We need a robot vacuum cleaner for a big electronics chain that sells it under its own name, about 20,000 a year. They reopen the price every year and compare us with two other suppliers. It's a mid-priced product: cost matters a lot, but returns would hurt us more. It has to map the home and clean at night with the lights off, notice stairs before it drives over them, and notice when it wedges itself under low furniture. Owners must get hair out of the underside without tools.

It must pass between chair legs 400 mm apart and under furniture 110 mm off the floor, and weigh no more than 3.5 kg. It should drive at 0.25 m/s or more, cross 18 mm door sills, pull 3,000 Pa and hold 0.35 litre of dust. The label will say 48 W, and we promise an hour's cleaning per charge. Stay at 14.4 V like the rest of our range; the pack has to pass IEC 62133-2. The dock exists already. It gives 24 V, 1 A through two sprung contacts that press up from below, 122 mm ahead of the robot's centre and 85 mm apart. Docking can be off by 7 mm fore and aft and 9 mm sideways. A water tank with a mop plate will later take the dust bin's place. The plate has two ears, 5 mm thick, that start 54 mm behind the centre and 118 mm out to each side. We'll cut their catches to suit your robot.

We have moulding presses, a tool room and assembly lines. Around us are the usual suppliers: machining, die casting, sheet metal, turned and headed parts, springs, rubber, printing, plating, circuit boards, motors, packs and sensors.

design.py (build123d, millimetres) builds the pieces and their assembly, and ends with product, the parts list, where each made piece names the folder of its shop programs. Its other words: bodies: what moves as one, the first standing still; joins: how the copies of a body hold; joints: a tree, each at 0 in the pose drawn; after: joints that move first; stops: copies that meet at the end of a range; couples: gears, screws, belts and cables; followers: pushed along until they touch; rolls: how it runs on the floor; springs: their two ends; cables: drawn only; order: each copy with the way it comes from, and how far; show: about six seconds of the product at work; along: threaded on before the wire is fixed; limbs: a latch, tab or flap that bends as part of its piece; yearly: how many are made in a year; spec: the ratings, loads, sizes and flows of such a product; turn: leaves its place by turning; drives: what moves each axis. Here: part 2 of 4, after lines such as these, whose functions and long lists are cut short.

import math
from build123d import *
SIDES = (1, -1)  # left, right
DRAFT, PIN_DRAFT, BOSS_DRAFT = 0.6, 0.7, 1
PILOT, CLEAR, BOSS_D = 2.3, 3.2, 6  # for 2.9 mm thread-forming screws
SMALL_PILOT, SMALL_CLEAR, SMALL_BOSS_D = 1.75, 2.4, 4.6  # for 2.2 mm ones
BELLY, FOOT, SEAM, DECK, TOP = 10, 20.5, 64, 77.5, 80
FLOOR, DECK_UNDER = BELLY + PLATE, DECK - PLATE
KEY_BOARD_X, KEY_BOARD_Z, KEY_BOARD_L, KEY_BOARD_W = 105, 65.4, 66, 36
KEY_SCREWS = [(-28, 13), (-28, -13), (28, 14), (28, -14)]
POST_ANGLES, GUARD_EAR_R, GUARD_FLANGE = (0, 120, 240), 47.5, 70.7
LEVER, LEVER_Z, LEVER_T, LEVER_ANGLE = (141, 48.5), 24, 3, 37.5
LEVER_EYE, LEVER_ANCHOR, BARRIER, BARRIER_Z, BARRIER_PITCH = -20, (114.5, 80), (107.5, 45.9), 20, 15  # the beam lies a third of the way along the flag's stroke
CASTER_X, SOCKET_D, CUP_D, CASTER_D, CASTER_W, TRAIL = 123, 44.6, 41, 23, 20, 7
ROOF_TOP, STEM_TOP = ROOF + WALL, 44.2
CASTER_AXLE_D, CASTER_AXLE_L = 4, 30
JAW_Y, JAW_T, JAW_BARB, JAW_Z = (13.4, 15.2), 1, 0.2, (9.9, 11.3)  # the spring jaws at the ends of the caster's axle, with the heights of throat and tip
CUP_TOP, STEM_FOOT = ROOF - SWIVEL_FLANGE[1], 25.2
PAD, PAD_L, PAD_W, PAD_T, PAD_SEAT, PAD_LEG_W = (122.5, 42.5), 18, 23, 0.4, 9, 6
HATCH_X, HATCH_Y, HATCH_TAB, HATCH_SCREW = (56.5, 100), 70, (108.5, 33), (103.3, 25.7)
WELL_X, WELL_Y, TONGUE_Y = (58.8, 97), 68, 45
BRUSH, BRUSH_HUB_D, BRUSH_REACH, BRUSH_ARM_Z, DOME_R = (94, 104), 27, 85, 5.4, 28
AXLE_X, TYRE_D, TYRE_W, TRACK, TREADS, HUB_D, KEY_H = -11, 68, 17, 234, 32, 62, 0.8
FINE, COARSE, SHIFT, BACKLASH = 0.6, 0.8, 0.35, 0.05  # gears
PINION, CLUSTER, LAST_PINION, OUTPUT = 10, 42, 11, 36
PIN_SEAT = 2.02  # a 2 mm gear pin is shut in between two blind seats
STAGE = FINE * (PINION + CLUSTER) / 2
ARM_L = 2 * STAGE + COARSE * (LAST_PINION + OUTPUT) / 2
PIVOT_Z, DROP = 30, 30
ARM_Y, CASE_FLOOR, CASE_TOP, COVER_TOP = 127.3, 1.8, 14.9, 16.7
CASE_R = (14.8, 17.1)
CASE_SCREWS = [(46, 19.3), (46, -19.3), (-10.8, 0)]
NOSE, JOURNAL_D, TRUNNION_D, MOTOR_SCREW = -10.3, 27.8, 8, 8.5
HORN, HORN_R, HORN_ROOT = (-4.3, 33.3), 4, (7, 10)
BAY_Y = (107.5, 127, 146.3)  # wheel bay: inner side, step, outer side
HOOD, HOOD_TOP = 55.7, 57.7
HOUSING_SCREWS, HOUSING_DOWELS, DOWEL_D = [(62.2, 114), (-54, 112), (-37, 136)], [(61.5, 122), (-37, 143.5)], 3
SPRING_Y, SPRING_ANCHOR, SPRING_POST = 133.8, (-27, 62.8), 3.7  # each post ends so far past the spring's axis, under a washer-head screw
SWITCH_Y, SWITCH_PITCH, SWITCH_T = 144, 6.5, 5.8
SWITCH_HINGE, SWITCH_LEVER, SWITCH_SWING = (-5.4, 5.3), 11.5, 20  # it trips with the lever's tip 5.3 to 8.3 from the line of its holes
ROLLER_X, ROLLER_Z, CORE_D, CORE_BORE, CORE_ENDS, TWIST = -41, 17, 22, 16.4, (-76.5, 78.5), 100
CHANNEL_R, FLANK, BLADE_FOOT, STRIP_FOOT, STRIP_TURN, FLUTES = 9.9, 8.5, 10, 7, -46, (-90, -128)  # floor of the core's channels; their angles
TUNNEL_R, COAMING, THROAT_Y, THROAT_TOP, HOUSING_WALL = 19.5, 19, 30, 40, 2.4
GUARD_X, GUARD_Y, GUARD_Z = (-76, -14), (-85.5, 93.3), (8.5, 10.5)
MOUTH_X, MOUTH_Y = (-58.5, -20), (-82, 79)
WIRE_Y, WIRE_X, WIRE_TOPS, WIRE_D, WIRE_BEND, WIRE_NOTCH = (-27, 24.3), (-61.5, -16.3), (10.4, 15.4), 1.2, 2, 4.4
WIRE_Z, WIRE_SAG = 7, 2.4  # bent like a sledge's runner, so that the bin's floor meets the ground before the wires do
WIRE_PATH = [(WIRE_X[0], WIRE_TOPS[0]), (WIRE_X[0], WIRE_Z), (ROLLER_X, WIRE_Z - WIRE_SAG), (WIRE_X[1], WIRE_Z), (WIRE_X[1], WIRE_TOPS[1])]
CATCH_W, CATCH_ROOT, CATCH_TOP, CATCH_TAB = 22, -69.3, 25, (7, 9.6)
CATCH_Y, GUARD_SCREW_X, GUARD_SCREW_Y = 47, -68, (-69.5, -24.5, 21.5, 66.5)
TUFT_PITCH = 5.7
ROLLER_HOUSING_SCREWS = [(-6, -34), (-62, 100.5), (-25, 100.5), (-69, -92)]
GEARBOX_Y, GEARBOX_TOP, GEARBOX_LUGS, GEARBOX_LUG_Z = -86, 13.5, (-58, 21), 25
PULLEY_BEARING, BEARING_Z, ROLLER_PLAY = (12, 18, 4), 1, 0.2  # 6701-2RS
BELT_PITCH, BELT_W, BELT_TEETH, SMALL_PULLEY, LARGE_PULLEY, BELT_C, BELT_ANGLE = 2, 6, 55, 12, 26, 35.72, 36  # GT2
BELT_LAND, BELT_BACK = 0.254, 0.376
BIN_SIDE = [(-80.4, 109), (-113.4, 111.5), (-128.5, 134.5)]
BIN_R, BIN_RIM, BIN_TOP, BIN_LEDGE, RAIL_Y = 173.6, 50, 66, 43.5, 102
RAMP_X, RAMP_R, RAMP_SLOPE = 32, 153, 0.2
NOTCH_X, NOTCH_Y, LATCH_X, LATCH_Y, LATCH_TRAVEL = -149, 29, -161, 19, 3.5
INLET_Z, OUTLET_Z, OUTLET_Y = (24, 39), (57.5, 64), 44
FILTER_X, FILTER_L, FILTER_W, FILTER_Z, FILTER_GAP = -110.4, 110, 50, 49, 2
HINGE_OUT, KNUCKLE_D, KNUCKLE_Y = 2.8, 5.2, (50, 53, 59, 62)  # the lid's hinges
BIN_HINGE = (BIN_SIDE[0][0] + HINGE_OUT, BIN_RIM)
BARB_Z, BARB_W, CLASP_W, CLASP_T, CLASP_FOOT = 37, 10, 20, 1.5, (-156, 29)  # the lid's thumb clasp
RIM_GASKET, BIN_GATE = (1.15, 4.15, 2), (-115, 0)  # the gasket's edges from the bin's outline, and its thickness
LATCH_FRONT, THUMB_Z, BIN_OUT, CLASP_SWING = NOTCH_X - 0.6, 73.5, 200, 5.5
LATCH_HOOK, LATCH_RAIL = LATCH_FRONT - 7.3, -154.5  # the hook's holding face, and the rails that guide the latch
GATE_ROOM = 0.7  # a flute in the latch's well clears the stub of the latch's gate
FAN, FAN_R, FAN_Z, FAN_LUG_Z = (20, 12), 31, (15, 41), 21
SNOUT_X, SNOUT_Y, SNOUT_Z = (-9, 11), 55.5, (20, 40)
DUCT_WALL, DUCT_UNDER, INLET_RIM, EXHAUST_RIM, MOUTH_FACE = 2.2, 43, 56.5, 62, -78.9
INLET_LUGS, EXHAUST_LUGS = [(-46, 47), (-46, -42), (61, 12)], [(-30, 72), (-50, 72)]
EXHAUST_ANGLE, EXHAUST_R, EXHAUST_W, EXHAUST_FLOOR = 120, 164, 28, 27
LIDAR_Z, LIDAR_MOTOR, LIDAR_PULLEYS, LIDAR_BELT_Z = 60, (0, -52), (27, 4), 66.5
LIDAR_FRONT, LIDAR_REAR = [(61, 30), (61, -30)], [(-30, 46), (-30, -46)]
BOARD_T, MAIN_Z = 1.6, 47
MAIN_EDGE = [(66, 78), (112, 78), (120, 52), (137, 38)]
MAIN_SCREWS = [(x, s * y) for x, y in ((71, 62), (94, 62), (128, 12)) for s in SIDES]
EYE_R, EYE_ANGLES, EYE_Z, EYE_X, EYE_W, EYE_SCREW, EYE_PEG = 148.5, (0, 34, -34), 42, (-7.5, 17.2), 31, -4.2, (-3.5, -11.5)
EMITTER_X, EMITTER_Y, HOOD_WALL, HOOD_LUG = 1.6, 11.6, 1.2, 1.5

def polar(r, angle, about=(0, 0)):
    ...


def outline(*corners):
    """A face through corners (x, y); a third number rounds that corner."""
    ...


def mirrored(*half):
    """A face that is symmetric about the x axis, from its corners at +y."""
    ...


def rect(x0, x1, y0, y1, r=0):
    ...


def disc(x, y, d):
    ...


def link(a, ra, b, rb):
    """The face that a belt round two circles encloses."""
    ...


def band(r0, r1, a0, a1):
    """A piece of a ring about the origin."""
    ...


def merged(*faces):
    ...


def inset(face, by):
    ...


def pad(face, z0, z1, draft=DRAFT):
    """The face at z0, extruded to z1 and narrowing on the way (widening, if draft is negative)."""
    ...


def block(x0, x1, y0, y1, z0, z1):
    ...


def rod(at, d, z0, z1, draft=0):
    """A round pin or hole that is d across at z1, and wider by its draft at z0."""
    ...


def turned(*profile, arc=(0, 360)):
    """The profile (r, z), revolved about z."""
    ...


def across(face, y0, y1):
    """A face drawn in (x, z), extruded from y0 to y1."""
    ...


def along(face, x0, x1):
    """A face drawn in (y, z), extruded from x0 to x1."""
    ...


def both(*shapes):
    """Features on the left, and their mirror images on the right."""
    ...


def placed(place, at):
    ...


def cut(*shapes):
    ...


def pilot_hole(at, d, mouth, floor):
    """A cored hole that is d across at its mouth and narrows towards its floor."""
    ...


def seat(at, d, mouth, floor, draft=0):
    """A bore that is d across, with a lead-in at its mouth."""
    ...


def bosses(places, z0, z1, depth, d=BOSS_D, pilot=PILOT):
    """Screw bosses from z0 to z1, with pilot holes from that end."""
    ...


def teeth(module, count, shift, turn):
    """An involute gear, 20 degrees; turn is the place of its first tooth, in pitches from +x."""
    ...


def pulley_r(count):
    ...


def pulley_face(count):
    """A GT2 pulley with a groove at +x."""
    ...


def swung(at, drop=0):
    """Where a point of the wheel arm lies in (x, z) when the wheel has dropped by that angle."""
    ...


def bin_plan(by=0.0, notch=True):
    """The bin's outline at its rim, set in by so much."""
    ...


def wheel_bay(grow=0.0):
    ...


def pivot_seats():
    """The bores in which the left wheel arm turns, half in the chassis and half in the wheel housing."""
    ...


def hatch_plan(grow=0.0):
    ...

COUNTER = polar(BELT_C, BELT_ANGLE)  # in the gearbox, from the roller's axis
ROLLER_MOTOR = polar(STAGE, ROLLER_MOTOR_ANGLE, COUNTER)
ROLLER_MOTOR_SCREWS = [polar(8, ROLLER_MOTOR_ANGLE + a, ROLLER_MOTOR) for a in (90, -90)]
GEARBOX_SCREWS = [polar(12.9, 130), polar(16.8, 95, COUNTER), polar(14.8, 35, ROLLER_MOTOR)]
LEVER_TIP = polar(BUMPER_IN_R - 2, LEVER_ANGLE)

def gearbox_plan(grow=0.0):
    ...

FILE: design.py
def make_bumper_lever():
    tip = (LEVER_TIP[0] - LEVER[0], LEVER_TIP[1] - LEVER[1])
    with BuildPart() as lever:
        add(pad(merged(disc(0, 0, 9.4), link((0, 0), 3.5, tip, 2), link((0, 0), 3.2, (-27.5, 0), 2.5)), -LEVER_T / 2, LEVER_T / 2, 0))
        cut(rod((0, 0), 4.8, -2, 2), rod((LEVER_EYE, 0), 1.8, -2, 2))
    return lever.part


def make_hatch():
    top = BELLY + 2
    with BuildPart() as hatch:
        add(pad(hatch_plan(), BELLY, top, 0))
        add(both(rod(HATCH_SCREW, 8.8, top, 14, 1), across(outline((HATCH_X[0] + 2, top), (HATCH_X[0] + 2, FLOOR + 1.8), (HATCH_X[0] - 2.5, FLOOR + 1.8), (HATCH_X[0] - 2.5, FLOOR + 0.7), (HATCH_X[0], FLOOR + 0.1), (HATCH_X[0], top)), TONGUE_Y - 5.5, TONGUE_Y + 5.5)))
        cut(*both(rod(HATCH_SCREW, 6.2, BELLY, 12.5), rod(HATCH_SCREW, CLEAR, BELLY, 14)))
    return hatch.part


PAD_BEND, PAD_LEG = 0.4, 8


def charging_pad(folded):
    """A plate with two legs, whose ends are folded down on the floor once they are through their slots."""
    w, r, fold = PAD_W / 2, PAD_BEND, FLOOR - PAD_SEAT + PAD_T
    tip = w - PAD_T + PAD_LEG - fold
    end = [(w, fold), (tip, fold), (tip, fold + PAD_T), (w - PAD_T, fold + PAD_T, 0.3)] if folded else [(w, PAD_LEG), (w - PAD_T, PAD_LEG)]
    right = [(w, 0, r + PAD_T), *end, (w - PAD_T, PAD_T, r)]
    with BuildPart() as plate:
        add(pad(rect(-PAD_L / 2, PAD_L / 2, -w + r + PAD_T, w - r - PAD_T, 1.5), 0, PAD_T, 0))
        add(along(outline(*right, *[(-c[0], *c[1:]) for c in right[::-1]]), -PAD_LEG_W / 2, PAD_LEG_W / 2))
    return plate.part


def make_charging_pad():
    return charging_pad(True)


def caster_throat():
    """The way in for the caster's axle, which narrows to the barbs of the jaws."""
    half = [(2.9, 5.9), (CASTER_AXLE_D / 2 - JAW_BARB, JAW_Z[0]), (CASTER_AXLE_D / 2 - JAW_BARB, CASTER_D / 2)]
    return outline(*[(w - TRAIL, z) for w, z in half], *[(-w - TRAIL, z) for w, z in half[::-1]])


def caster_slot(face):
    return across(face, -20, 20) & pad(rect(-20, 0, -CASTER_AXLE_L / 2 - 0.3, CASTER_AXLE_L / 2 + 0.3), 5.9, 20)


def make_caster_cup():
    r, axle, pocket = CUP_D / 2, CASTER_D / 2, lambda g: (rect(-TRAIL - 12.5 - g, -TRAIL + 12.5 + g, -CASTER_W / 2 - 0.6 - g, CASTER_W / 2 + 0.6 + g, 3 + g) & disc(0, 0, 38.4 + 1.3 * g)).faces()[0]
    with BuildPart() as cup:
        add(turned((0, 6), (r - 0.1, 6, 2.2), (r, 9), (r - 0.2, 20), (r - 1.6, 20), (r - 1.8, 8, 1), (0, 8)))
        add([pad(pocket(1.9), 8, 26), rod((0, 0), 8.4, 26, CUP_TOP, 1)])
        cut(pad(pocket(0), 6, 24), seat((0, 0), STEM_D - 0.1, CUP_TOP, STEM_FOOT))
        # The axle bears in two open seats, between two ribs. It snaps past a pair of spring jaws at each end, so that the roller pulls out for cleaning
        seat_r, tip = CASTER_AXLE_D / 2, CASTER_AXLE_D / 2 - JAW_BARB + JAW_T
        jaws = outline((-TRAIL - tip - 0.5, 8), (-TRAIL + tip + 0.5, 8), (-TRAIL + tip, JAW_Z[1]), (-TRAIL - tip, JAW_Z[1]))
        add(both(across(jaws, 0, 20) & pad(rect(-20, 0, *JAW_Y), 8, 20), pad(rect(-TRAIL - 0.7, -TRAIL + 0.7, CASTER_AXLE_L / 2, 18.2), 8, axle + 1.5)))
        cut(caster_slot(merged(caster_throat(), disc(-TRAIL, axle, CASTER_AXLE_D))), pad(rect(-TRAIL - seat_r, -TRAIL + seat_r, -13, 13), axle, 8, -DRAFT))
    return cup.part


def make_caster_roller():
    r, w, bore = CASTER_D / 2, CASTER_W / 2, CASTER_AXLE_D / 2
    with BuildPart() as roller:
        with BuildSketch(Plane.XZ):
            with BuildLine():
                Polyline((r - 2.4, w), (7.8, w), (7.6, 1), (3.9, 1), (3.7, w), (bore + 0.2, w), (bore + 0.06, 0), (bore + 0.2, -w), (3.7, -w), (3.9, -1), (7.6, -1), (7.8, -w), (r - 2.4, -w))
                ThreePointArc((r - 2.4, -w), (r, 0), (r - 2.4, w))
            make_face()
        revolve(axis=Axis.Z)
    return roller.part


STEM_L, STEM_D, STEM_HEAD = STEM_TOP + 0.2 - STEM_FOOT, 4, (7, 1.4)


def make_caster_stem():
    with BuildPart() as stem:
        add(turned((0, -STEM_L), (STEM_D / 2 - 0.4, -STEM_L), (STEM_D / 2, -STEM_L + 0.4), (STEM_D / 2, 0), (STEM_HEAD[0] / 2, 0), (STEM_HEAD[0] / 2, STEM_HEAD[1], 0.4), (0, STEM_HEAD[1])))
    return stem.part


def make_brush_hub():
    r = BRUSH_HUB_D / 2
    with BuildPart() as hub:
        add(turned((0, 2.4), (r - 0.1, 2.4, 2), (r, 7.4), (r - 1.5, 7.4), (r - 1.6, 4.3), (5.05, 4.3), (4.95, 11.5), (0, 11.5)))
        # Two spring fingers clip into the shaft's groove; the bore is open below, so that plain cores shape their barbs
        cut(*[pad(rect(-2.52, 2.52, -2.52, 2.52), 10.3, z, -DRAFT) for z in (2, 11.5)])
        cut(*[Rot(0, 0, a) * pad(rect(2, 6, -2.1, 2.1), 5.3, 11.5, -DRAFT) for a in (0, 180)])
        finger = across(outline((2.6, 5), (3.9, 5), (3.8, 11.3), (2.8, 11.3), (2.25, 10.4), (2.25, 10.2), (2.58, 9.87)), -1.5, 1.5)
        add([Rot(0, 0, a) * finger for a in (0, 180)])
        cut(*[Rot(0, 0, a) * pad(rect(9, r + 1, -3.1, 3.1), 7.4, 2, 1) for a in POST_ANGLES])
    return hub.part


TUFT_ROOT, SLEEVE_END, TUFT_ROOT_D = 16, 27, 2.6


def make_brush_spider():
    with BuildPart() as spider:
        add(pad(disc(0, 0, 21) - disc(0, 0, 9.9), 4.3, 7, 0))
        add([Rot(0, 0, a) * along(rect(-3, 3, BRUSH_ARM_Z - 2.2, BRUSH_ARM_Z + 2.2, 1.6), 9.2, SLEEVE_END) for a in POST_ANGLES])
        cut(*[Rot(0, 0, a) * along(disc(0, BRUSH_ARM_Z, TUFT_ROOT_D), TUFT_ROOT, SLEEVE_END) for a in POST_ANGLES])
    return spider.part


def make_brush_tuft():
    with BuildPart() as tuft:
        add(along(disc(0, BRUSH_ARM_Z, TUFT_ROOT_D), TUFT_ROOT, SLEEVE_END + 0.5))
        add(Solid.make_loft([Plane.YZ.offset(x) * rect(-w, w, z - h, z + h, 0.8).outer_wire() for x, w, z, h in ((SLEEVE_END + 0.5, 1.8, BRUSH_ARM_Z, 1.5), (60, 3.2, 2.4, 1.3), (BRUSH_REACH, 5.6, 1.15, 1.1))], ruled=True))
        cut(*[pad(outline((68, 0.68 * y), (BRUSH_REACH + 1, y - 0.3), (BRUSH_REACH + 1, y + 0.3)), -1, 6, 0) for y in (-3.4, -1.15, 1.15, 3.4)])
    return tuft.part


def case_plan(grow=0.0):
    return link((0, 0), CASE_R[0] + grow, (ARM_L, 0), CASE_R[1] + grow)


def make_gearcase():
    journal, axle, pins = BAY_Y[0] + 0.25 - ARM_Y, (ARM_L, 0), [(STAGE, 0), (2 * STAGE, 0)]
    with BuildPart() as case:
        add(pad(merged(case_plan(), *[link((x, y * 0.8), 2.9, (x, y), 2.6) for x, y in CASE_SCREWS[:2]]), CASE_TOP, 0))
        cut(pad(case_plan(-1.55), CASE_TOP, CASE_FLOOR))
        # Sleeve that centres the motor, and whose end is the inner journal; nose for the axle's bushes; seats for the gear pins
        add([rod((0, 0), 28.4, 0, journal, BOSS_DRAFT), rod((0, 0), JOURNAL_D, journal, journal - 3), rod(axle, 14, 0, NOSE, BOSS_DRAFT), rod(axle, 14, CASE_FLOOR, 5.3, 1)])
        add([rod(pins[0], 5, CASE_FLOOR, 2.2), rod(pins[1], 4.2, CASE_FLOOR, 5.8, 1), rod(pins[1], 5, 0, -1), pad(link(CASE_SCREWS[2], 2.4, (-12.2, 0), 2.3), CASE_FLOOR, CASE_TOP)])
        cut(rod((0, 0), 24.5, journal - 3, 0, BOSS_DRAFT), rod((0, 0), 8, 0, CASE_FLOOR), *[rod((0, s * MOTOR_SCREW), CLEAR, 0, CASE_FLOOR) for s in SIDES])
        cut(seat(axle, 9.95, NOSE, NOSE + 6), rod(axle, 7, NOSE, 5.3), seat(axle, 9.95, 5.3, -0.7), seat(pins[0], PIN_SEAT, 2.2, 0.6), seat(pins[1], PIN_SEAT, 5.8, 0.6))
        cut(*[pilot_hole(at, SMALL_PILOT, CASE_TOP, 2) for at in CASE_SCREWS])
    return case.part


def gear_cover(side):
    shoulder = BAY_Y[2] - 0.25 - ARM_Y
    horn = merged(outline(HORN_ROOT, (HORN[0] + HORN_R, HORN[1]), (HORN[0] - HORN_R, HORN[1]), (-HORN_ROOT[0] - 2, HORN_ROOT[1])), disc(*HORN, 2 * HORN_R))
    with BuildPart() as cover:
        add(pad(merged(case_plan(), horn, *[link((x, y * 0.8), 2.9, (x, y), 2.6) for x, y in CASE_SCREWS[:2]]), CASE_TOP, COVER_TOP, 0))
        # The horn is thickened inside, and its root outside, so that the spring doesn't twist it
        add([pad(horn - case_plan(0.4), CASE_TOP, CASE_TOP - 1.4, 0), pad(outline((5, 2), (5, 11, 3), (2, 22, 2), (-7.6, 22, 2), (-7.6, 5, 2), (-5, 2)), COVER_TOP, COVER_TOP + 1.2, 0)])
        bosses([HORN], CASE_TOP, SPRING_Y - ARM_Y - SPRING_POST, 7.2, SMALL_BOSS_D, SMALL_PILOT)
        add([rod((0, 0), 12, COVER_TOP, shoulder), rod((0, 0), TRUNNION_D, shoulder, shoulder + 2.4), rod((STAGE, 0), 4.2, CASE_TOP, 9.8, 1), *[rod((x, 0), 5, COVER_TOP, COVER_TOP + 1.2) for x in (STAGE, 2 * STAGE)]])
        # A tapered spigot centres it in the case
        add([pad(band(14.2, 15.5, -60, 60).moved(Pos(ARM_L, 0)), CASE_TOP, CASE_TOP - 0.3, 0), *[pad(lip, CASE_TOP, CASE_TOP - 1.2, 10) for lip in ((case_plan(-1.58) - case_plan(-3.1)) & rect(-9, 35, -20, 20)).faces()]])
        cut(rod((0, 0), 4.6, COVER_TOP, shoulder + 3, -1), seat((STAGE, 0), PIN_SEAT, 9.8, COVER_TOP, PIN_DRAFT), seat((2 * STAGE, 0), PIN_SEAT, CASE_TOP, COVER_TOP), *[rod(at, SMALL_CLEAR, CASE_TOP, COVER_TOP) for at in CASE_SCREWS])
        if side < 0:
            mirror(about=Plane.XZ, mode=Mode.REPLACE)
    return cover.part


def make_left_gear_cover():
    return gear_cover(1)


def make_right_gear_cover():
    return gear_cover(-1)


def cluster_gear(z0, z1, z2, small):
    """A 42-tooth wheel from z0 to z1, dished, under a pinion or pulley that ends at z2."""
    with BuildPart() as gear:
        add([pad(teeth(FINE, CLUSTER, -SHIFT, 0.5), z0, z1, 0), pad(small, z1, z2, 0)])
        cut(turned((3, z0), (10, z0), (9.8, z0 + 1.2), (3.2, z0 + 1.2)), rod((0, 0), 2.08, z0, z2))
    return gear.part


def make_first_gear():
    return cluster_gear(2.3, 5.3, 9.6, teeth(FINE, PINION, SHIFT, 0))


def make_second_gear():
    return cluster_gear(5.9, 9.1, 14.7, teeth(COARSE, LAST_PINION, SHIFT, 0))


def make_output_gear():
    with BuildPart() as gear:
        add([pad(teeth(COARSE, OUTPUT, -SHIFT, 0.5), 9.6, 14.4, 0), rod((0, 0), 9.6, 9.6, 5.45, 1)])
        cut(turned((5.6, 14.4), (11.2, 14.4), (11, 11.8), (5.8, 11.8)), rod((0, 0), 5.85, 5, 14.4), rod((0, 0), 8.4, 13.2, 14.4))
    return gear.part


WHEEL_FACE = TRACK / 2 - TYRE_W / 2 - ARM_Y  # the wheel's inboard face, along the arm's z
AXLE_PROFILE = [(0, WHEEL_FACE + 0.5), (2.1, WHEEL_FACE + 0.5), (2.5, WHEEL_FACE + 0.9), (2.5, NOSE - 0.3), (2.98, NOSE + 0.6), (2.98, 13.2), (4, 13.2), (4, 14.4), (0, 14.4)]


def make_axle():  # knurled under gear and hub
    with BuildPart() as axle:
        add(turned(*AXLE_PROFILE))
    return axle.part


def tyre_keys():
    """Eight lugs round the middle of the hub, which drive the tyre and keep it on."""
    return [Rot(0, 0, 45 * k) * block(HUB_D / 2 - 1, HUB_D / 2 + KEY_H, -3, 3, -2, 2) for k in range(8)]


def make_wheel_hub():
    r, nose = HUB_D / 2, NOSE - 0.3 - WHEEL_FACE
    with BuildPart() as hub:
        add(turned((2.47, 0), (r - 0.1, 0), (r, TYRE_W / 2), (r - 0.1, TYRE_W), (r - 2.4, TYRE_W), (r - 2.6, 2.6), (5, 2.6), (4.9, nose), (2.85, nose), (2.47, nose - 2.3)))
        add([Rot(0, 0, 60 * k) * pad(rect(4, r - 1, -0.8, 0.8), 2, nose - 1.5) for k in range(6)] + [Pos(0, 0, TYRE_W / 2) * key for key in tyre_keys()])
    return hub.part

def make_tyre():
    r, w = TYRE_D / 2, TYRE_W / 2
    with BuildPart() as tyre:
        add(turned((HUB_D / 2 - 0.25, -w), (r, -w, 2.2), (r, w, 2.2), (HUB_D / 2 - 0.25, w)))
        chevron = along(outline((-0.4, -w), (-0.4, -4.4), (2.4, 0), (-0.4, 4.4), (-0.4, w), (-2.1, w), (-2.1, 4.2), (0.5, 0), (-2.1, -4.2), (-2.1, -w)), r - 1.3, r + 1)
        cut(*[Rot(0, 0, 360 * (k + 0.5) / TREADS) * chevron for k in range(TREADS)], *tyre_keys())
    return tyre.part


HORN_DROPPED = swung(HORN, DROP)
SWITCH_X = HORN_DROPPED[0] - HORN_R - SWITCH_HINGE[1] - 0.15  # at full drop the horn lays the lever flat
SWITCH_SCREW = (SWITCH_X, SWITCH_Y - SWITCH_PITCH / 2)


def wheel_housing(side):
    (xa, za), (xb, zb) = swung(HORN_ROOT, DROP), swung((HORN[0] + HORN_R, HORN[1]), DROP)
    slot_end = xa + (xb - xa) * (HOOD_TOP - za) / (zb - za)  # the horn's back stops here at full drop
    axle = (AXLE_X, TYRE_D / 2)
    with BuildPart() as housing:
        add(pad(wheel_bay(2.4), PIVOT_Z, HOOD_TOP))
        add(across(disc(*axle, TYRE_D + 7.6) & rect(-60, 40, HOOD, 80), 100, 135) & pad(rect(-60, 40, BAY_Y[0] - 1.9, BAY_Y[1] + 1.9), HOOD, 80))
        add([pad(link(at, 3.4, to, 3.6), PIVOT_Z, PIVOT_Z + 2, 0) for at, to in zip(HOUSING_SCREWS + HOUSING_DOWELS, ((58, 114), (-50, 112), (-33, 136), (58, 122), (-33, 143.5)))])
        cut(pad(wheel_bay(), PIVOT_Z, HOOD), across(disc(*axle, TYRE_D + 4) & rect(-60, 40, HOOD - 1, 80), 100, 135) & pad(rect(-60, 40, BAY_Y[0] + 0.3, BAY_Y[1] - 0.3), HOOD - 1, 80), *pivot_seats())
        cut(block(slot_end, 51.5, SPRING_Y - SPRING_POST - 0.5, BAY_Y[2] - 1, HOOD, HOOD_TOP), *[rod(at, CLEAR, PIVOT_Z, PIVOT_Z + 2) for at in HOUSING_SCREWS], *[seat(at, DOWEL_D + 0.06, PIVOT_Z, PIVOT_Z + 2) for at in HOUSING_DOWELS])
        # Anchor of the spring; pin and screw boss for the drop switch
        bosses([(SPRING_ANCHOR[0], SPRING_Y)], HOOD_TOP, SPRING_ANCHOR[1] + SPRING_POST, 7.2, SMALL_BOSS_D, SMALL_PILOT)
        add([rod((SWITCH_X, SWITCH_Y + SWITCH_PITCH / 2), 1.95, HOOD_TOP - 1, HOOD_TOP + 3), rod(SWITCH_SCREW, 4.4, HOOD, HOOD - 3.8, BOSS_DRAFT)])
        cut(pilot_hole(SWITCH_SCREW, 1.6, HOOD_TOP, HOOD_TOP - 4.8))
        stop = swung(CASE_SCREWS[0])
        add(pad(rect(stop[0] - 4, stop[0] + 4, 134.2, 135.8), HOOD + 1, stop[1] + 2.55, 0))
        if side < 0:
            mirror(about=Plane.XZ, mode=Mode.REPLACE)
    return housing.part


def make_left_wheel_housing():
    return wheel_housing(1)


def make_right_wheel_housing():
    return wheel_housing(-1)


def coil(d, wire, length):
    with BuildPart() as spring:
        with BuildSketch():
            Circle(d / 2)
            Circle(d / 2 - wire, mode=Mode.SUBTRACT)
        extrude(amount=length)
    return spring.part


WHEEL_SPRING = (7, 0.8, round(math.dist(swung(HORN), SPRING_ANCHOR) - 5, 1))
LEVER_HOOK = (LEVER[0] + LEVER_EYE, LEVER[1] + 2.9)
LEVER_SPRING = (4.5, 0.5, round(math.dist(LEVER_HOOK, LEVER_ANCHOR) - 2, 1))
LATCH_SPRING = (9, 0.55, 7.4)


def make_wheel_spring():
    return coil(*WHEEL_SPRING)


def make_lever_spring():
    return coil(*LEVER_SPRING)


def make_latch_spring():
    return coil(*LATCH_SPRING)


def roller_room(g):
    """Tunnel, throat and bearing pocket of the roller housing, grown by g."""
    rear = BIN_SIDE[0][0] + 1.1
    tunnel = across(disc(ROLLER_X, ROLLER_Z, 2 * (TUNNEL_R + g)) & rect(-70, 0, COAMING, 50), -90, 90) & pad(rect(-70, 0, -83.1 - g, 83.7 + g), COAMING, 50)
    throat = across(outline((rear - 1, COAMING), (ROLLER_X, COAMING), (ROLLER_X, ROLLER_Z + TUNNEL_R + g - 0.5), (GUARD_X[0], THROAT_TOP + g), (rear - 1, THROAT_TOP + g)), -40, 40) & pad(rect(rear - (0 if g else 2), 0, -THROAT_Y - g, THROAT_Y + g), COAMING, 50)
    return [tunnel, throat, pad(rect(ROLLER_X - 6.15 - g, ROLLER_X + 6.15 + g, 80, GUARD_Y[1] + 0.2 + g), COAMING, ROLLER_Z + 6.1 + g)]


def make_roller_housing():
    (gx0, gx1), (gy0, gy1), top = GUARD_X, GUARD_Y, COAMING + HOUSING_WALL
    with BuildPart() as housing:
        plan = merged(rect(gx0 - 0.3, gx1 + 2.2, gy0 - 0.2, gy1 + 2.3, 2), rect(BIN_SIDE[0][0] + 1.1, gx0, -33, 33), *[link(at, 3.4, (min(max(at[0], gx0 + 6), gx1 - 3), min(max(at[1], gy0 + 4), gy1 - 2)), 3.8) for at in ROLLER_HOUSING_SCREWS])
        add([pad(plan, COAMING, top, 0), *roller_room(HOUSING_WALL)])
        bosses(LIDAR_REAR, ROLLER_Z + 12, LIDAR_Z, 19)
        bosses(INLET_LUGS[:2], ROLLER_Z + 12, INLET_RIM - 2, 15)
        bosses(EXHAUST_LUGS, ROLLER_Z + 12, EXHAUST_RIM - 2, 19)
        cut(*roller_room(0), across(disc(ROLLER_X, ROLLER_Z, PULLEY_BEARING[0] + 1), gy0 - 1, -80), *[rod(at, CLEAR, COAMING, top) for at in ROLLER_HOUSING_SCREWS], *both(block(gx0 - 1, CATCH_ROOT + 0.6, CATCH_Y - CATCH_W / 2 - 0.8, CATCH_Y + CATCH_W / 2 + 0.8, COAMING, top)))
        # Fork that guides the bearing cap
        add([pad(rect(ROLLER_X + s * 7.15 - 1, ROLLER_X + s * 7.15 + 1, 84, 10 - CAP_Z), COAMING, ROLLER_Z - 4, 1) for s in SIDES])
    return housing.part


BEARING_TOP = BEARING_Z + PULLEY_BEARING[2]
SQUARE_END = CORE_ENDS[1] + 9


def gearbox_feet():
    (x0, x1), y = [x - ROLLER_X for x in GEARBOX_LUGS], GEARBOX_LUG_Z - ROLLER_Z
    return [pad(rect(a, b, y - 0.1, y + 2.6), GEARBOX_TOP, 0) for a, b in ((x0 - 4, -4), (ROLLER_MOTOR[0] + 8, x1 + 4))]


def make_gearbox_case():
    lugs = [(x - ROLLER_X, GEARBOX_LUG_Z - ROLLER_Z) for x in GEARBOX_LUGS]
    with BuildPart() as case:
        add(pad(gearbox_cover_plan(), GEARBOX_TOP, 0))
        # Two feet, slotted for their screws
        add(gearbox_feet())
        cut(*[Pos(x, y) * across(link((0, 4.5), CLEAR / 2, (0, 16), CLEAR / 2 + 0.2), -1, 2.6) for x, y in lugs])
        cut(pad(gearbox_plan(), GEARBOX_TOP, 2))
        add([rod((0, 0), 20.4, 2, BEARING_TOP), rod(COUNTER, 5, 2, 2.4)])
        cut(rod((0, 0), 16, 0, BEARING_TOP), seat((0, 0), PULLEY_BEARING[1] - 0.04, BEARING_TOP, BEARING_Z), seat(COUNTER, PIN_SEAT, 2.4, 0.6), rod(ROLLER_MOTOR, 10.1, 0, 2), *[rod(at, 2.8, 0, 2) for at in ROLLER_MOTOR_SCREWS], *[pilot_hole(at, SMALL_PILOT, GEARBOX_TOP, 2) for at in GEARBOX_SCREWS])
    return case.part


def gearbox_cover_plan():
    centres = [(0, 0), COUNTER, ROLLER_MOTOR]
    return merged(gearbox_plan(1.65), *[link(at, 2.6, tuple(0.75 * a + 0.25 * c for a, c in zip(at, centre)), 2.9) for at, centre in zip(GEARBOX_SCREWS, centres)])


def make_gearbox_cover():
    top = GEARBOX_TOP + 1.8
    with BuildPart() as cover:
        add([pad(gearbox_cover_plan(), GEARBOX_TOP, top, 0), rod((0, 0), 9.6, top, top + 2.9, 1), rod(COUNTER, 5.6, top, top + 2.6, 1)])
        # A tapered spigot centres it in the case, and its bush on the ball bearing
        add(pad(gearbox_plan(-0.03), GEARBOX_TOP, GEARBOX_TOP - 0.8, 12) - pad(gearbox_plan(-1.3), GEARBOX_TOP, GEARBOX_TOP - 0.8, 0))
        cut(seat((0, 0), 5.95, GEARBOX_TOP, GEARBOX_TOP + 4), rod((0, 0), 4, GEARBOX_TOP, top + 3), seat(COUNTER, PIN_SEAT, GEARBOX_TOP, top + 1.4), *[rod(at, SMALL_CLEAR, GEARBOX_TOP, top) for at in GEARBOX_SCREWS])
    return cover.part


def make_counter_gear():
    return cluster_gear(2.5, 5.7, 13.3, pulley_face(SMALL_PULLEY))


def make_roller_pulley():
    r, flange, floor = PULLEY_BEARING[0] / 2, BEARING_TOP + 0.3, SQUARE_END + GEARBOX_Y + ROLLER_PLAY
    with BuildPart() as pulley:
        add(turned((0, -3), (r - 0.6, -3), (r - 0.15, -2.4), (r, BEARING_Z), (r + 0.02, BEARING_Z + 0.1), (r + 0.02, BEARING_TOP), (r + 0.8, BEARING_TOP), (r + 0.8, flange), (9.1, flange), (9.1, flange + 1), (0, flange + 1)))
        add(pad(pulley_face(LARGE_PULLEY), flange + 1, 13.3, 0))
        # The floor of the square socket takes the thrust of the roller's twist
        cut(pad(rect(-3.3, 3.3, -3.3, 3.3, 0.8), -3, floor), pad(rect(-3.7, 3.7, -3.7, 3.7, 1.4), -3, -2.3, 35))
        cut(seat((0, 0), 2.95, 13.3, 5.5), turned((3.1, 13.3), (5.8, 13.3), (5.7, 7.5), (3.2, 7.5)))
    return pulley.part


BELT_SLANT = math.asin((pulley_r(LARGE_PULLEY) - pulley_r(SMALL_PULLEY)) / BELT_C)
BELT_RUN = BELT_C * math.cos(BELT_SLANT)


def on_belt(s, h):
    """The point s along the belt, clockwise from the top of the large pulley, and h outside its pitch line."""
    r1, r2, a = pulley_r(LARGE_PULLEY), pulley_r(SMALL_PULLEY), BELT_SLANT
    if s < BELT_RUN:
        return (r1 + h) * math.sin(a) + s * math.cos(a), (r1 + h) * math.cos(a) - s * math.sin(a)
    s -= BELT_RUN
    if s < r2 * (math.pi - 2 * a):
        return polar(r2 + h, math.degrees(math.pi / 2 - a - s / r2), (BELT_C, 0))
    s -= r2 * (math.pi - 2 * a)
    if s < BELT_RUN:
        return BELT_C + (r2 + h) * math.sin(a) - s * math.cos(a), -(r2 + h) * math.cos(a) - s * math.sin(a)
    return polar(r1 + h, math.degrees(a - math.pi / 2 - (s - BELT_RUN) / r1))


def make_roller_belt():
    tooth = [(-0.66, 0), (-0.42, 0.5), (0, 0.7), (0.42, 0.5), (0.66, 0)]
    with BuildPart() as belt:
        add(pad(link((0, 0), pulley_r(LARGE_PULLEY) + BELT_BACK, (BELT_C, 0), pulley_r(SMALL_PULLEY) + BELT_BACK), 0, BELT_W, 0))
        cut(pad(outline(*[on_belt((k + 0.5) * BELT_PITCH + u, -BELT_LAND - depth) for k in range(BELT_TEETH) for u, depth in tooth]), 0, BELT_W, 0))
    return belt.part


HELIX_L = 150
HELIX_START = sum(CORE_ENDS) / 2 - HELIX_L / 2


def twist_at(z):
    return TWIST / 2 - TWIST * (z - HELIX_START) / HELIX_L


def twisted(face, start=HELIX_START, end=HELIX_START + HELIX_L):
    """A section swept along the roller, turning as it goes."""
    return Solid.extrude_linear_with_rotation(Pos(0, 0, start) * Rot(0, 0, twist_at(start)) * face, (0, 0, start), (0, 0, end - start), twist_at(end) - twist_at(start))


def round_section(*corners):
    """A face through corners (radius, angle); neighbours at one radius are joined by an arc."""
    pairs = zip(corners, corners[1:] + corners[:1])
    return Face(Wire([Edge.make_three_point_arc(polar(*a), polar(a[0], a[1] + ((b[1] - a[1] + 180) % 360 - 180) / 2), polar(*b)) if a[0] == b[0] and a[0] < ROLLER_Z - 1 else Edge.make_line(polar(*a), polar(*b)) for a, b in pairs]))


def channel(middle, half, gap=0.0):
    """The corners of a channel in the core, or of the foot that lies in it with that gap."""
    side = [(CORE_D / 2, half + FLANK - 10 * gap), (CHANNEL_R + gap, half - 2 * gap)]
    return [(r, middle - a) for r, a in side] + [(r, middle + a) for r, a in side[::-1]]


def core_bores():
    return [rod((0, 0), CORE_BORE - (CORE_ENDS[1] - CORE_ENDS[0]) * math.tan(math.radians(DRAFT)), z, sum(CORE_ENDS) / 2, DRAFT) for z in CORE_ENDS]


def make_roller_core():
    """Each half turn has a channel for a blade, one for a bristle strip and two flutes; their flanks lie flat enough to leave four slides."""
    half_turn = [corner for middle, half in ((FLUTES[1], 3), (FLUTES[0], 3), (STRIP_TURN, STRIP_FOOT), (0, BLADE_FOOT)) for corner in channel(middle, half)]
    with BuildPart() as core:
        add(twisted(round_section(*[(r, a + turn) for turn in (0, 180) for r, a in half_turn]), *CORE_ENDS))
        cut(*core_bores())
    return core.part


def end_plug(way):
    """Flange and spigot at one end of the core; way is 1 at the driven end."""
    z, r = CORE_ENDS[way > 0], CORE_BORE / 2
    return turned(*[(x, z + way * h) for x, h in ((0, 1.8), (12, 1.8), (12, 0), (r - 0.02, 0), (r - 0.12, -7.5), (r - 0.5, -8), (r - 1.7, -8), (r - 1.8, 0), (0, 0))])


def make_drive_plug():
    z = CORE_ENDS[1]
    with BuildPart() as plug:
        add([end_plug(1), pad(rect(-3.2, 3.2, -3.2, 3.2, 0.9), z + 1.8, SQUARE_END - 0.7), pad(rect(-3.1, 3.1, -3.1, 3.1, 0.9), SQUARE_END - 0.7, SQUARE_END, 30)])
        cut(rod((0, 0), 3, z, z + 7.4, 1))
    return plug.part


def make_idle_plug():
    z = CORE_ENDS[0]
    with BuildPart() as plug:
        add([end_plug(-1), rod((0, 0), 6.4, z, z + 8, 1)])
        cut(seat((0, 0), 2.97, z - 1.8, z + 6.5))
    return plug.part


def make_roller_blade():
    """A thin fin on a wide foot, which is bonded into its channel."""
    fin = [(CORE_D / 2 + 1.5, 4), (ROLLER_Z - 0.1, 1.7)]
    r, w = CORE_D / 2 + 0.1, WIRE_NOTCH / 2
    with BuildPart() as blade:
        add(twisted(round_section(*channel(0, BLADE_FOOT, 0.03), *fin, *[(r, -a) for r, a in fin[::-1]])))
        cut(*[turned((r, -y - w), (20, -y - w), (20, -y + w), (r, -y + w)) for y in WIRE_Y])
    return blade.part


def make_bristle_row():
    places = [-WIRE_Y[0] + TUFT_PITCH * (k + 0.5) for k in range(-17, 8)]
    with BuildPart() as row:
        add(twisted(round_section(*channel(0, STRIP_FOOT, 0.03))))
        add([Rot(0, 0, twist_at(z)) * along(disc(0, z, 2.4), CORE_D / 2 - 0.5, ROLLER_Z - 0.1) for z in places])
    return row.part


FELT_D, FELT_T = 12, 1.5
CAP_Z = CORE_ENDS[0] - 1.8 - FELT_T - 0.2


def make_felt_ring():
    with BuildPart() as ring:
        with BuildSketch():
            Circle(FELT_D / 2)
            Circle(1.5, mode=Mode.SUBTRACT)
        extrude(amount=FELT_T)
    return ring.part


def make_bearing_cap():
    with BuildPart() as cap:
        add(pad(rect(-6, 6, -6, 6, 2.5), CAP_Z, CAP_Z - 8))
        cut(seat((0, 0), 5.95, CAP_Z, CAP_Z - 4), rod((0, 0), 5, CAP_Z - 6.5, CAP_Z))
    return cap.part


def catch_bodies(*corners):
    """A section (x, z) across the width of each of the guard's catches."""
    sides = pad(rect(GUARD_X[0] - 4, CATCH_ROOT + 1, CATCH_Y - CATCH_W / 2, CATCH_Y + CATCH_W / 2), CATCH_TAB[0], CATCH_TOP + 1)
    return both(across(outline(*corners), CATCH_Y - CATCH_W, CATCH_Y + CATCH_W) & sides)


def catch_back():
    """The outside of a catch's U: up from its root, over the top, and down past the barb to the thumb tab."""
    x, (z0, z1) = GUARD_X[0], CATCH_TAB
    return [(CATCH_ROOT, GUARD_Z[1]), (CATCH_ROOT - 0.3, CATCH_TOP, 2), (x + 2, CATCH_TOP, 2), (x + 1.25, FLOOR + 5), (x - 1.1, FLOOR + 0.6), (x - 1.1, FLOOR + 0.05), (x + 0.7, FLOOR + 0.05), (x + 0.35, z1), (x - 2, z1), (x - 2, z0)]


def make_roller_guard():
    (x0, x1), (y0, y1), (z0, z1) = GUARD_X, GUARD_Y, GUARD_Z
    with BuildPart() as guard:
        add(pad(rect(x0, x1, y0, y1, 2), z1, z0, 1))
        add([across(disc(ROLLER_X, ROLLER_Z + 5, 30) & rect(-60, -20, 0, z0), a, b) for a, b in ((y0 + 0.5, MOUTH_Y[0]), (MOUTH_Y[1], y1 - 4))])
        cut(block(*MOUTH_X, *MOUTH_Y, 0, z1), block(x0, ROLLER_X + 9, y1 - 4, y1, z0, z0 + 0.4))
        # Front wall of the tunnel, cradle of the bearing cap
        add([pad(rect(MOUTH_X[1], MOUTH_X[1] + 1.8, *MOUTH_Y), z1, COAMING - 1.5), block(ROLLER_X - 4, ROLLER_X + 4, -CAP_Z + 1, -CAP_Z + 7, z1, ROLLER_Z - 6)])
        add(pad(rect(ROLLER_X - 4, ROLLER_X + 4, 8.15 - CAP_Z, 10 - CAP_Z), z1, COAMING - 2))
        # Tongues at the front; at the rear two U-springs, whose thumb tabs draw their barbs off the chassis
        tab = outline((x1 - 2, z1), (x1, z1), (x1, FLOOR + 0.1), (x1 + 2.8, FLOOR + 0.7), (x1 + 2.8, FLOOR + 1.8), (x1 - 1.9, FLOOR + 1.8))
        add(both(across(tab, CATCH_Y - 8, CATCH_Y + 8) & pad(rect(x1 - 4, x1 + 4, CATCH_Y - 7, CATCH_Y + 7), z1, 20, 1)))
        cut(*both(block(x0 - 1, CATCH_ROOT - 1.5, CATCH_Y - CATCH_W / 2 - 1.2, CATCH_Y + CATCH_W / 2 + 1.2, z0, z1)))
        add(catch_bodies(*catch_back(), (x0 + 1.6, CATCH_TAB[0]), (x0 + 3.3, CATCH_TOP - 1.4, 0.7), (CATCH_ROOT - 1.7, CATCH_TOP - 1.4, 0.7), (CATCH_ROOT - 1.5, z1)))
        cut(*[rod((GUARD_SCREW_X, y), SMALL_CLEAR, z0, z1) for y in GUARD_SCREW_Y], *[rod((GUARD_SCREW_X, y), 4.6, z0, z0 + 0.8) for y in GUARD_SCREW_Y])
        # Seats of the wires; the front ones are deep, and take the bending
        add([rod((WIRE_X[1], y), 4, z1, WIRE_TOPS[1] + 1.2, BOSS_DRAFT) for y in WIRE_Y])
        cut(*[seat for y in WIRE_Y for seat in (rod((WIRE_X[0], y), WIRE_D + 0.05, z0, z1), rod((WIRE_X[1], y), WIRE_D + 0.03, z0, WIRE_TOPS[1] + 0.1, PIN_DRAFT))])
    return guard.part


RAMP_TOP = [(MOUTH_X[0] - 0.7, GUARD_Z[1] + 2.6), (GUARD_X[0] + 1.4, INLET_Z[0] - 1.5)]


def make_scraper_ramp():  # clamps the lip and leads the dirt up to the bin
    (xa, za), (xb, zb), z, w = *RAMP_TOP, GUARD_Z[1], THROAT_Y - 0.6
    wedge = across(outline((xa, za), (xb, zb), (xb + 0.2, z), (-71.2, z), (-71.2, za)), -40, 40) & pad(rect(-80, -50, -w, w), z, 30)
    wedge += across(outline((-71.2, z), (-71.2, za), (-64.3, za), (-64.3, z)), -w + 0.1, w - 0.1)
    with BuildPart() as ramp:
        add(across(outline((xa, z + 0.9), (xa, za), (-71, za), (-71, z), (-64.3, z), (-64.3, z + 0.9)), *MOUTH_Y))
        add(wedge)
        add([pad(rect(-62.6, -60.8, a, b), za, COAMING - 0.6) for a, b in ((MOUTH_Y[0], -w + 1), (w - 1, MOUTH_Y[1]))])
        cut(across(outline((-64.3, z), (-64.3, za + 1), (xb - 1, zb - 1.5), (xb - 1, z)), -40, 40) & pad(rect(-80, -50, -w + 1.7, w - 1.7), z, 30))
        for y in GUARD_SCREW_Y:
            add(rod((GUARD_SCREW_X, y), SMALL_BOSS_D, zb, z, BOSS_DRAFT) & wedge if abs(y) < w else rod((GUARD_SCREW_X, y), SMALL_BOSS_D, za, 17.6, BOSS_DRAFT))
        cut(*[pilot_hole((GUARD_SCREW_X, y), SMALL_PILOT, z, 16.4) for y in GUARD_SCREW_Y], *both(block(-72, CATCH_ROOT + 0.6, CATCH_Y - CATCH_W / 2 - 0.5, CATCH_Y + CATCH_W / 2 + 0.5, z, za)))
    return ramp.part


def make_scraper_lip():
    x, z = MOUTH_X[0], GUARD_Z[1]
    with BuildPart() as lip:
        add(across(outline((-64, z), (x + 0.1, z), (x + 2.4, 1), (x + 3.3, 1), (x + 1.4, z + 1), (-64, z + 1)), MOUTH_Y[0] + 0.5, MOUTH_Y[1] - 0.5))
        cut(*[block(-70, -50, y - 1.2, y + 1.2, 0, WIRE_Z + 0.8) for y in WIRE_Y])
    return lip.part


def make_guard_wire():
    with BuildPart() as wire:
        with BuildLine(Plane.XZ) as path:
            FilletPolyline(*WIRE_PATH, radius=WIRE_BEND)
        with BuildSketch(Plane(path.line @ 0, z_dir=path.line % 0)):
            Circle(WIRE_D / 2)
        sweep()
    return wire.part


def inlet_plan():
    x, y = FAN
    return merged(outline((MOUTH_FACE, 47), (-60, 47), (-44, 36), (x, y + 22), (x, y - 22), (-36, -26), (-60, -47), (MOUTH_FACE, -47)), disc(x, y, 46))


def exhaust_plan():
    (x0, x1), end = SNOUT_X, [placed(Rot(0, 0, EXHAUST_ANGLE), (EXHAUST_R, s * EXHAUST_W / 2)) for s in (-1, 1)]
    return outline((x0 - 2.4, SNOUT_Y + 1), (x1 + 2.4, SNOUT_Y + 1), (x1 + 2.4, 102, 14), (-50, 102), (-50, 126), *end, (-75.5, 118), (-75.5, 78, 18), (x0 - 2.4, 78))


def lugged(plan, lugs, roots):
    return merged(plan, *[link(at, 3.4, root, 4) for at, root in zip(lugs, roots)])


def make_inlet_duct():
    with BuildPart() as duct:
        add([pad(inlet_plan(), INLET_RIM, DUCT_UNDER), pad(lugged(inset(inlet_plan(), 0.5), INLET_LUGS, [(-48, 36), (-46, -32), (40, FAN[1])]), INLET_RIM, INLET_RIM - 2, 0)])
        cut(pad(inset(inlet_plan(), DUCT_WALL), INLET_RIM, DUCT_UNDER + DUCT_WALL), rod(FAN, 30, DUCT_UNDER, INLET_RIM), *[rod(at, CLEAR, DUCT_UNDER, INLET_RIM) for at in INLET_LUGS])
    return duct.part


def inlet_hood(g):
    """The hollow that leads down from the bin's outlet, grown by g."""
    top = OUTLET_Z[1] + 0.3 + g
    side = outline((MOUTH_FACE - 2, INLET_RIM), (-54 + g, INLET_RIM), (-54 + g, INLET_RIM + g + 0.01), (-66 + g / 2, top), (MOUTH_FACE - 2, top))
    return across(side, -50, 50) & pad(mirrored((MOUTH_FACE - (0 if g else 2), 45.2 + g), (-61, 45.2 + g), (-50, 35 + g)), INLET_RIM, 70)


def tongue(plan, rim):
    """The rib that locates a cover in its duct for welding."""
    return pad(inset(plan, DUCT_WALL + 0.1) - inset(plan, DUCT_WALL + 1.4), rim, rim - 1.5, 0)


def make_inlet_cover():
    with BuildPart() as cover:
        add([pad(inlet_plan(), INLET_RIM, INLET_RIM + 2, 0), inlet_hood(1.6), tongue(inlet_plan(), INLET_RIM) & block(-50, 50, -50, 50, 0, TOP)])
        cut(inlet_hood(0))
    return cover.part


def exhaust_room(g):
    """The exhaust duct, set in by g: a sump at the fan, a bridge over the roller, a sump at the vents."""
    plan, rim = inset(exhaust_plan(), g + 1e-3), EXHAUST_RIM
    sumps = [pad(rect(SNOUT_X[0] - 2.6 + g, 30, 40, 110), rim, SNOUT_Z[0] - DUCT_WALL + g), pad(rect(-120, -40, 123 + g, 170), rim, EXHAUST_FLOOR - DUCT_WALL + g), block(-120, 30, 40, 170, DUCT_UNDER + g, rim)]
    return pad(plan, rim, 15) & sumps[0].fuse(*sumps[1:])


def make_exhaust_duct():
    with BuildPart() as duct:
        add([exhaust_room(0), pad(lugged(inset(exhaust_plan(), 0.5), EXHAUST_LUGS, [(x, 80) for x, y in EXHAUST_LUGS]), EXHAUST_RIM, EXHAUST_RIM - 2, 0)])
        cut(exhaust_room(DUCT_WALL), *[rod(at, CLEAR, DUCT_UNDER, EXHAUST_RIM) for at in EXHAUST_LUGS])
        cut(across(rect(SNOUT_X[0] + 1.5, SNOUT_X[1] - 1.5, SNOUT_Z[0] + 1.5, SNOUT_Z[1] - 1.5, 1.5), SNOUT_Y, SNOUT_Y + 4))
        cut(Rot(0, 0, EXHAUST_ANGLE) * pad(rect(EXHAUST_R - 4, EXHAUST_R + 1, -EXHAUST_W / 2 + 3.4, EXHAUST_W / 2 - 3.4), EXHAUST_RIM, EXHAUST_FLOOR + 0.5))
    return duct.part


def make_exhaust_cover():
    with BuildPart() as cover:
        add([pad(exhaust_plan(), EXHAUST_RIM, EXHAUST_RIM + 2, 0), tongue(exhaust_plan(), EXHAUST_RIM)])
    return cover.part


# Die-cut foam, as (length, height, length and height of the opening, thickness). Each gasket is squeezed by a third
THROAT_GASKET, OUTLET_GASKET, SNOUT_GASKET = (66, 23, 59, 16, 2), (95, 13.5, 88, 7, 2.5), (24, 24, 17, 17, 2)
EXHAUST_FOAM, FILTER_FOAM = (EXHAUST_W, 36, 0, 0, 6), (FILTER_W + 2 * FILTER_GAP + 1.2, FILTER_L + 2 * FILTER_GAP + 1, 0, 0, 2)  # the pad is wider than its pocket, and stays in the lid
FAN_GASKET = (42, 31, 3)


def foam(length, height, hole_l, hole_h, thickness):
    with BuildPart() as sheet:
        with BuildSketch():
            RectangleRounded(length, height, 2)
            if hole_l:
                RectangleRounded(hole_l, hole_h, 1, mode=Mode.SUBTRACT)
        extrude(amount=thickness)
    return sheet.part


def make_throat_gasket():
    return foam(*THROAT_GASKET)


def make_outlet_gasket():
    return foam(*OUTLET_GASKET)


def make_snout_gasket():
    return foam(*SNOUT_GASKET)


def make_exhaust_foam():
    return foam(*EXHAUST_FOAM)


def make_filter_foam():
    return foam(*FILTER_FOAM)


def make_fan_gasket():
    return coil(FAN_GASKET[0], (FAN_GASKET[0] - FAN_GASKET[1]) / 2, FAN_GASKET[2])


def bin_ramp(lift):
    """What lies under the cone on which the bin's floor rises towards the rear."""
    return Pos(RAMP_X, 0) * turned((0, 0), (230, 0), (230, BELLY + lift + (230 - RAMP_R) * RAMP_SLOPE), (RAMP_R, BELLY + lift), (0, BELLY + lift))


def knuckles(y0, y1, root):
    """A knuckle of each hinge, with a web to the front wall that ends at the height root."""
    (x, z), wall = BIN_HINGE, BIN_SIDE[0][0] - 0.6
    near = z + math.copysign(0.2, root - z)
    side = merged(disc(x, z, KNUCKLE_D), outline((wall, near), (x, near), polar(KNUCKLE_D / 2 - 0.05, math.copysign(40, root - z), (x, z)), (wall, root)))
    plan = rect(wall - 1, x + 4, y0, y1)
    return both(across(side, y0 - 1, y1 + 1) & pad(plan, z, z + 10).fuse(pad(plan, z, z - 10)))


def hinge_bores(d):
    return both(across(disc(*BIN_HINGE, d), KNUCKLE_Y[0] - 1, KNUCKLE_Y[3] + 1))


# The lid opens until its top edge lies on the bin's front
LID_SWING = round(180 + 2 * math.degrees(math.atan(HINGE_OUT / (BIN_TOP - BIN_RIM) + math.tan(math.radians(DRAFT)))), 1)
CLASP_X = NOTCH_X - 0.3
CLASP_FRONT = [(CLASP_X, BIN_RIM), (CLASP_X, BARB_Z - 2.5), CLASP_FOOT]


def make_bin():
    front = BIN_SIDE[0][0]
    with BuildPart() as tub:
        add(pad(bin_plan(), BIN_RIM, BELLY - 1))
        cut(bin_ramp(0), *both(pad(rect(-130, front + 1, RAIL_Y - 0.3, 130), FLOOR, 0, -1)))
        cut(pad(bin_plan(2.4), BIN_LEDGE, BELLY).cut(bin_ramp(2.4), *both(pad(rect(-130, front + 1, RAIL_Y - 2.7, 130), FLOOR + 2.4, 0, -1))), pad(bin_plan(1.4), BIN_RIM, BIN_LEDGE))
        # Inlet, knuckles of the hinges, the barb for the lid's clasp, and the ring round the gate
        cut(along(rect(-THROAT_Y + 1, THROAT_Y - 1, *INLET_Z, 2), front - 4, front + 1))
        add([*knuckles(*KNUCKLE_Y[:2], BIN_RIM - 7), *knuckles(*KNUCKLE_Y[2:], BIN_RIM - 7)])
        add(across(outline((NOTCH_X + 0.5, BARB_Z), (NOTCH_X - 1.2, BARB_Z), (NOTCH_X - 1.2, BARB_Z + 0.6), (NOTCH_X + 0.5, BARB_Z + 3.6)), -BARB_W / 2, BARB_W / 2))
        cut(*hinge_bores(2.1), Pos(*BIN_GATE) * turned((2.2, BELLY), (3.4, BELLY), (3.2, BELLY + 0.4), (2.4, BELLY + 0.4)))
    return tub.part


def latch_well(grow=0.0):
    return rect(-190, NOTCH_X - 0.5 + grow, -LATCH_Y - 0.3 - grow, LATCH_Y + 0.3 + grow, 2)

def make_bin_lid():
    front, under, spigot = BIN_SIDE[0][0], BIN_TOP - 2, BIN_LEDGE + 2 + 0.7 * RIM_GASKET[2]
    rear, side = FILTER_X - FILTER_W / 2 - FILTER_GAP, FILTER_L / 2 + FILTER_GAP
    with BuildPart() as lid:
        add([pad(bin_plan(notch=False), BIN_RIM, BIN_TOP), pad(bin_plan(1.7), BIN_RIM, spigot)])
        cut(pad(bin_plan(2.8), spigot, under))
        # Pocket of the filter, with ribs that keep the air space above it open
        add(pad(rect(rear - 1.9, front - 2, -side - 1.9, side + 1.9) - rect(rear, 0, -side, side), under, spigot + 0.1))
        add([pad(rect(rear - 1, FILTER_X + 16, y - 0.7, y + 0.7), under, FILTER_Z + 8) for y in (-48, -16, 16, 48)])
        cut(along(rect(-OUTLET_Y, OUTLET_Y, *OUTLET_Z, 1.5), front - 4, front + 1))
        # Well of the latch, cored at both sides, with two rails
        cut(pad(latch_well(), BIN_RIM + 2, BIN_TOP, -DRAFT), rod((LATCH_X, 0), 6.3, BIN_RIM, BIN_RIM + 2), *both(pad(rect(-169, NOTCH_X, LATCH_Y + 2.3, NOTCH_Y, 1.5), BIN_RIM, under)))
        add(both(pad(rect(LATCH_RAIL - 1.2, LATCH_RAIL + 1.2, LATCH_Y - 1.7, LATCH_Y + 1), BIN_RIM + 2, BIN_TOP - 0.4)))
        cut(pad(rect(LATCH_FRONT, LATCH_FRONT + GATE_ROOM, -2.5, 2.5), BIN_RIM + 2, BIN_TOP, -DRAFT))
        # Under the well: a ring and a cross round the screw, and two notches at each side
        marks = [disc(0, 0, 12.4) - disc(0, 0, 10.4), *[Rot(0, 0, 90 * k) * rect(6.6, 8.6, -0.5, 0.5) for k in range(4)], *both(*[rect(x - 0.8, x + 0.8, LATCH_Y - 2.4, LATCH_Y) for x in (1, -3.2)])]
        cut(*[Pos(LATCH_X, 0) * pad(mark, BIN_RIM - 0.1, BIN_RIM + 0.4, 0) for mark in marks])
        # Knuckles, and the clasp: a spring arm with a window for the bin's barb and a flared thumb tab
        add(knuckles(KNUCKLE_Y[1] + 0.15, KNUCKLE_Y[2] - 0.15, BIN_RIM + 7))
        (x, z), back = CLASP_FOOT, CLASP_X - CLASP_T
        clasp = outline(*CLASP_FRONT, (x - 0.3, z + 1.7), (back, BARB_Z - 1.8), (back, BIN_RIM - 0.3, 1), (x - 0.3, BIN_RIM))
        add(across(clasp, -CLASP_W, CLASP_W) & pad(rect(x - 2, NOTCH_X, -CLASP_W / 2, CLASP_W / 2), BIN_RIM, z - 1))
        cut(*hinge_bores(1.98), block(back - 1, NOTCH_X, -BARB_W / 2 - 0.4, BARB_W / 2 + 0.4, BARB_Z - 0.1, BARB_Z + 3.8))
    return lid.part


def make_rim_gasket():
    """It seals against the lid's spigot and the bin's wall, and its grip there keeps the mesh frame in."""
    with BuildPart() as gasket:
        add(pad(bin_plan(RIM_GASKET[0]) - bin_plan(RIM_GASKET[1]), 0, RIM_GASKET[2], 0))
    return gasket.part


LATCH_PAD = BIN_RIM + 2 + LATCH_SPRING[2]


def make_latch():
    x, foot, top, tip = LATCH_FRONT, BIN_RIM + 2 + LATCH_TRAVEL, LATCH_PAD + 1.8, BIN_TOP + 3.2
    plan = (rect(-190, x, -LATCH_Y, LATCH_Y, 2) & disc(0, 0, 2 * (BIN_R - 0.6))).faces()[0]
    with BuildPart() as latch:
        add(pad(plan, foot, top))
        cut(pad(inset(plan, 1.7), foot, LATCH_PAD))
        # Two tall grooved cheeks run on the lid's rails
        add(both(pad(rect(LATCH_RAIL - 3, LATCH_RAIL + 3, LATCH_Y - 3.6, LATCH_Y - 0.1), foot, BIN_TOP - 0.4)))
        cut(*both(pad(rect(LATCH_RAIL - 1.3, LATCH_RAIL + 1.3, LATCH_Y - 1.9, LATCH_Y + 1), foot, BIN_TOP, -DRAFT)))
        # Hook, with three ribs that lead in at 25 degrees; grip ribs, and the post that the screw holds down
        ramp = across(outline((x - 0.1, top), (LATCH_HOOK, top), (LATCH_HOOK + 0.1, tip), (LATCH_HOOK + 0.7, tip), (x - 0.15, BIN_TOP + 0.2)), -15, 15)
        add(ramp & pad(merged(rect(LATCH_HOOK - 1, LATCH_HOOK + 2, -13, 13), *[rect(LATCH_HOOK, x + 1, y - 1.1, y + 1.1) for y in (-11.9, 0, 11.9)]), top, tip + 1))
        add([pad(rect(LATCH_X - d - 0.6, LATCH_X - d + 0.6, -12, 12, 0.5), top, top + 0.6, 0) for d in (1, 4, 7)])
        bosses([(LATCH_X, 0)], LATCH_PAD, BIN_RIM, 10.1, 5.8)
    return latch.part


def make_mesh_frame():
    z, front = BIN_LEDGE, BIN_SIDE[0][0]
    field = (inset(bin_plan(notch=False), 3) & disc(0, 0, 2 * (BIN_R - 13))).faces()[0] - rect(-200, NOTCH_X + 11, -NOTCH_Y - 4, NOTCH_Y + 4, 10)
    with BuildPart() as frame:
        add(pad(bin_plan(1.65), z, z + 2, 0))
        cut(*both(*[pad(field.faces()[0] & rect(x0, x1, y0, y1, 2.5), z, z + 2, 0) for x0, x1 in ((-114, front - 5.5), (-175, -118)) for y0, y1 in ((2, 42.5), (46.5, 91))]))
        add(both(pad(link((-108, 100), 4.5, (-96, 100), 4.5) - link((-108, 100), 3, (-96, 100), 3), z + 2, z + 5, 1)))
    return frame.part


MESH_T = 0.3
MESH_PLAN = [(BIN_SIDE[0][0] - 3.5, 94), (-133, 94), (-149, 65), (-160, 31), (-143, 31)]


def make_mesh():
    with BuildPart() as mesh:
        add(pad(mirrored(*MESH_PLAN), 0, MESH_T, 0))
    return mesh.part


FLAP = (2 * THROAT_Y + 2, 19.5, 0, 0, 0.5)


def make_inlet_flap():
    return foam(*FLAP)


def bare_board(plan, holes, d):
    with BuildPart() as board:
        add(pad(plan, 0, BOARD_T, 0))
        cut(*[rod(at, d, 0, BOARD_T) for at in holes])
    return board.part


def make_main_board():
    return bare_board(mirrored(*MAIN_EDGE), MAIN_SCREWS, CLEAR)


def make_key_board():
    return bare_board(rect(-KEY_BOARD_L / 2, KEY_BOARD_L / 2, -KEY_BOARD_W / 2, KEY_BOARD_W / 2), KEY_SCREWS, SMALL_CLEAR)


def make_eye_board():
    return bare_board(rect(*EYE_X, -EYE_W / 2, EYE_W / 2), [(EYE_SCREW, 0), EYE_PEG], SMALL_CLEAR)


def eye_tubes(grow=0.0):
    """The hollows round the receiver and the two emitters, grown by so much."""
    tubes = ((0, 3.8, 2.6, 9), (EMITTER_Y, 2.2, 2.2, 4.4), (-EMITTER_Y, 2.2, 2.2, 4.4))  # middle, half width behind and at the mouth, height
    return [Pos(0, y) * pad(mirrored((0.3 - grow, back + grow), (EYE_X[1] + (0 if grow else 1), mouth + grow)), 0, high + grow) for y, back, mouth, high in tubes]
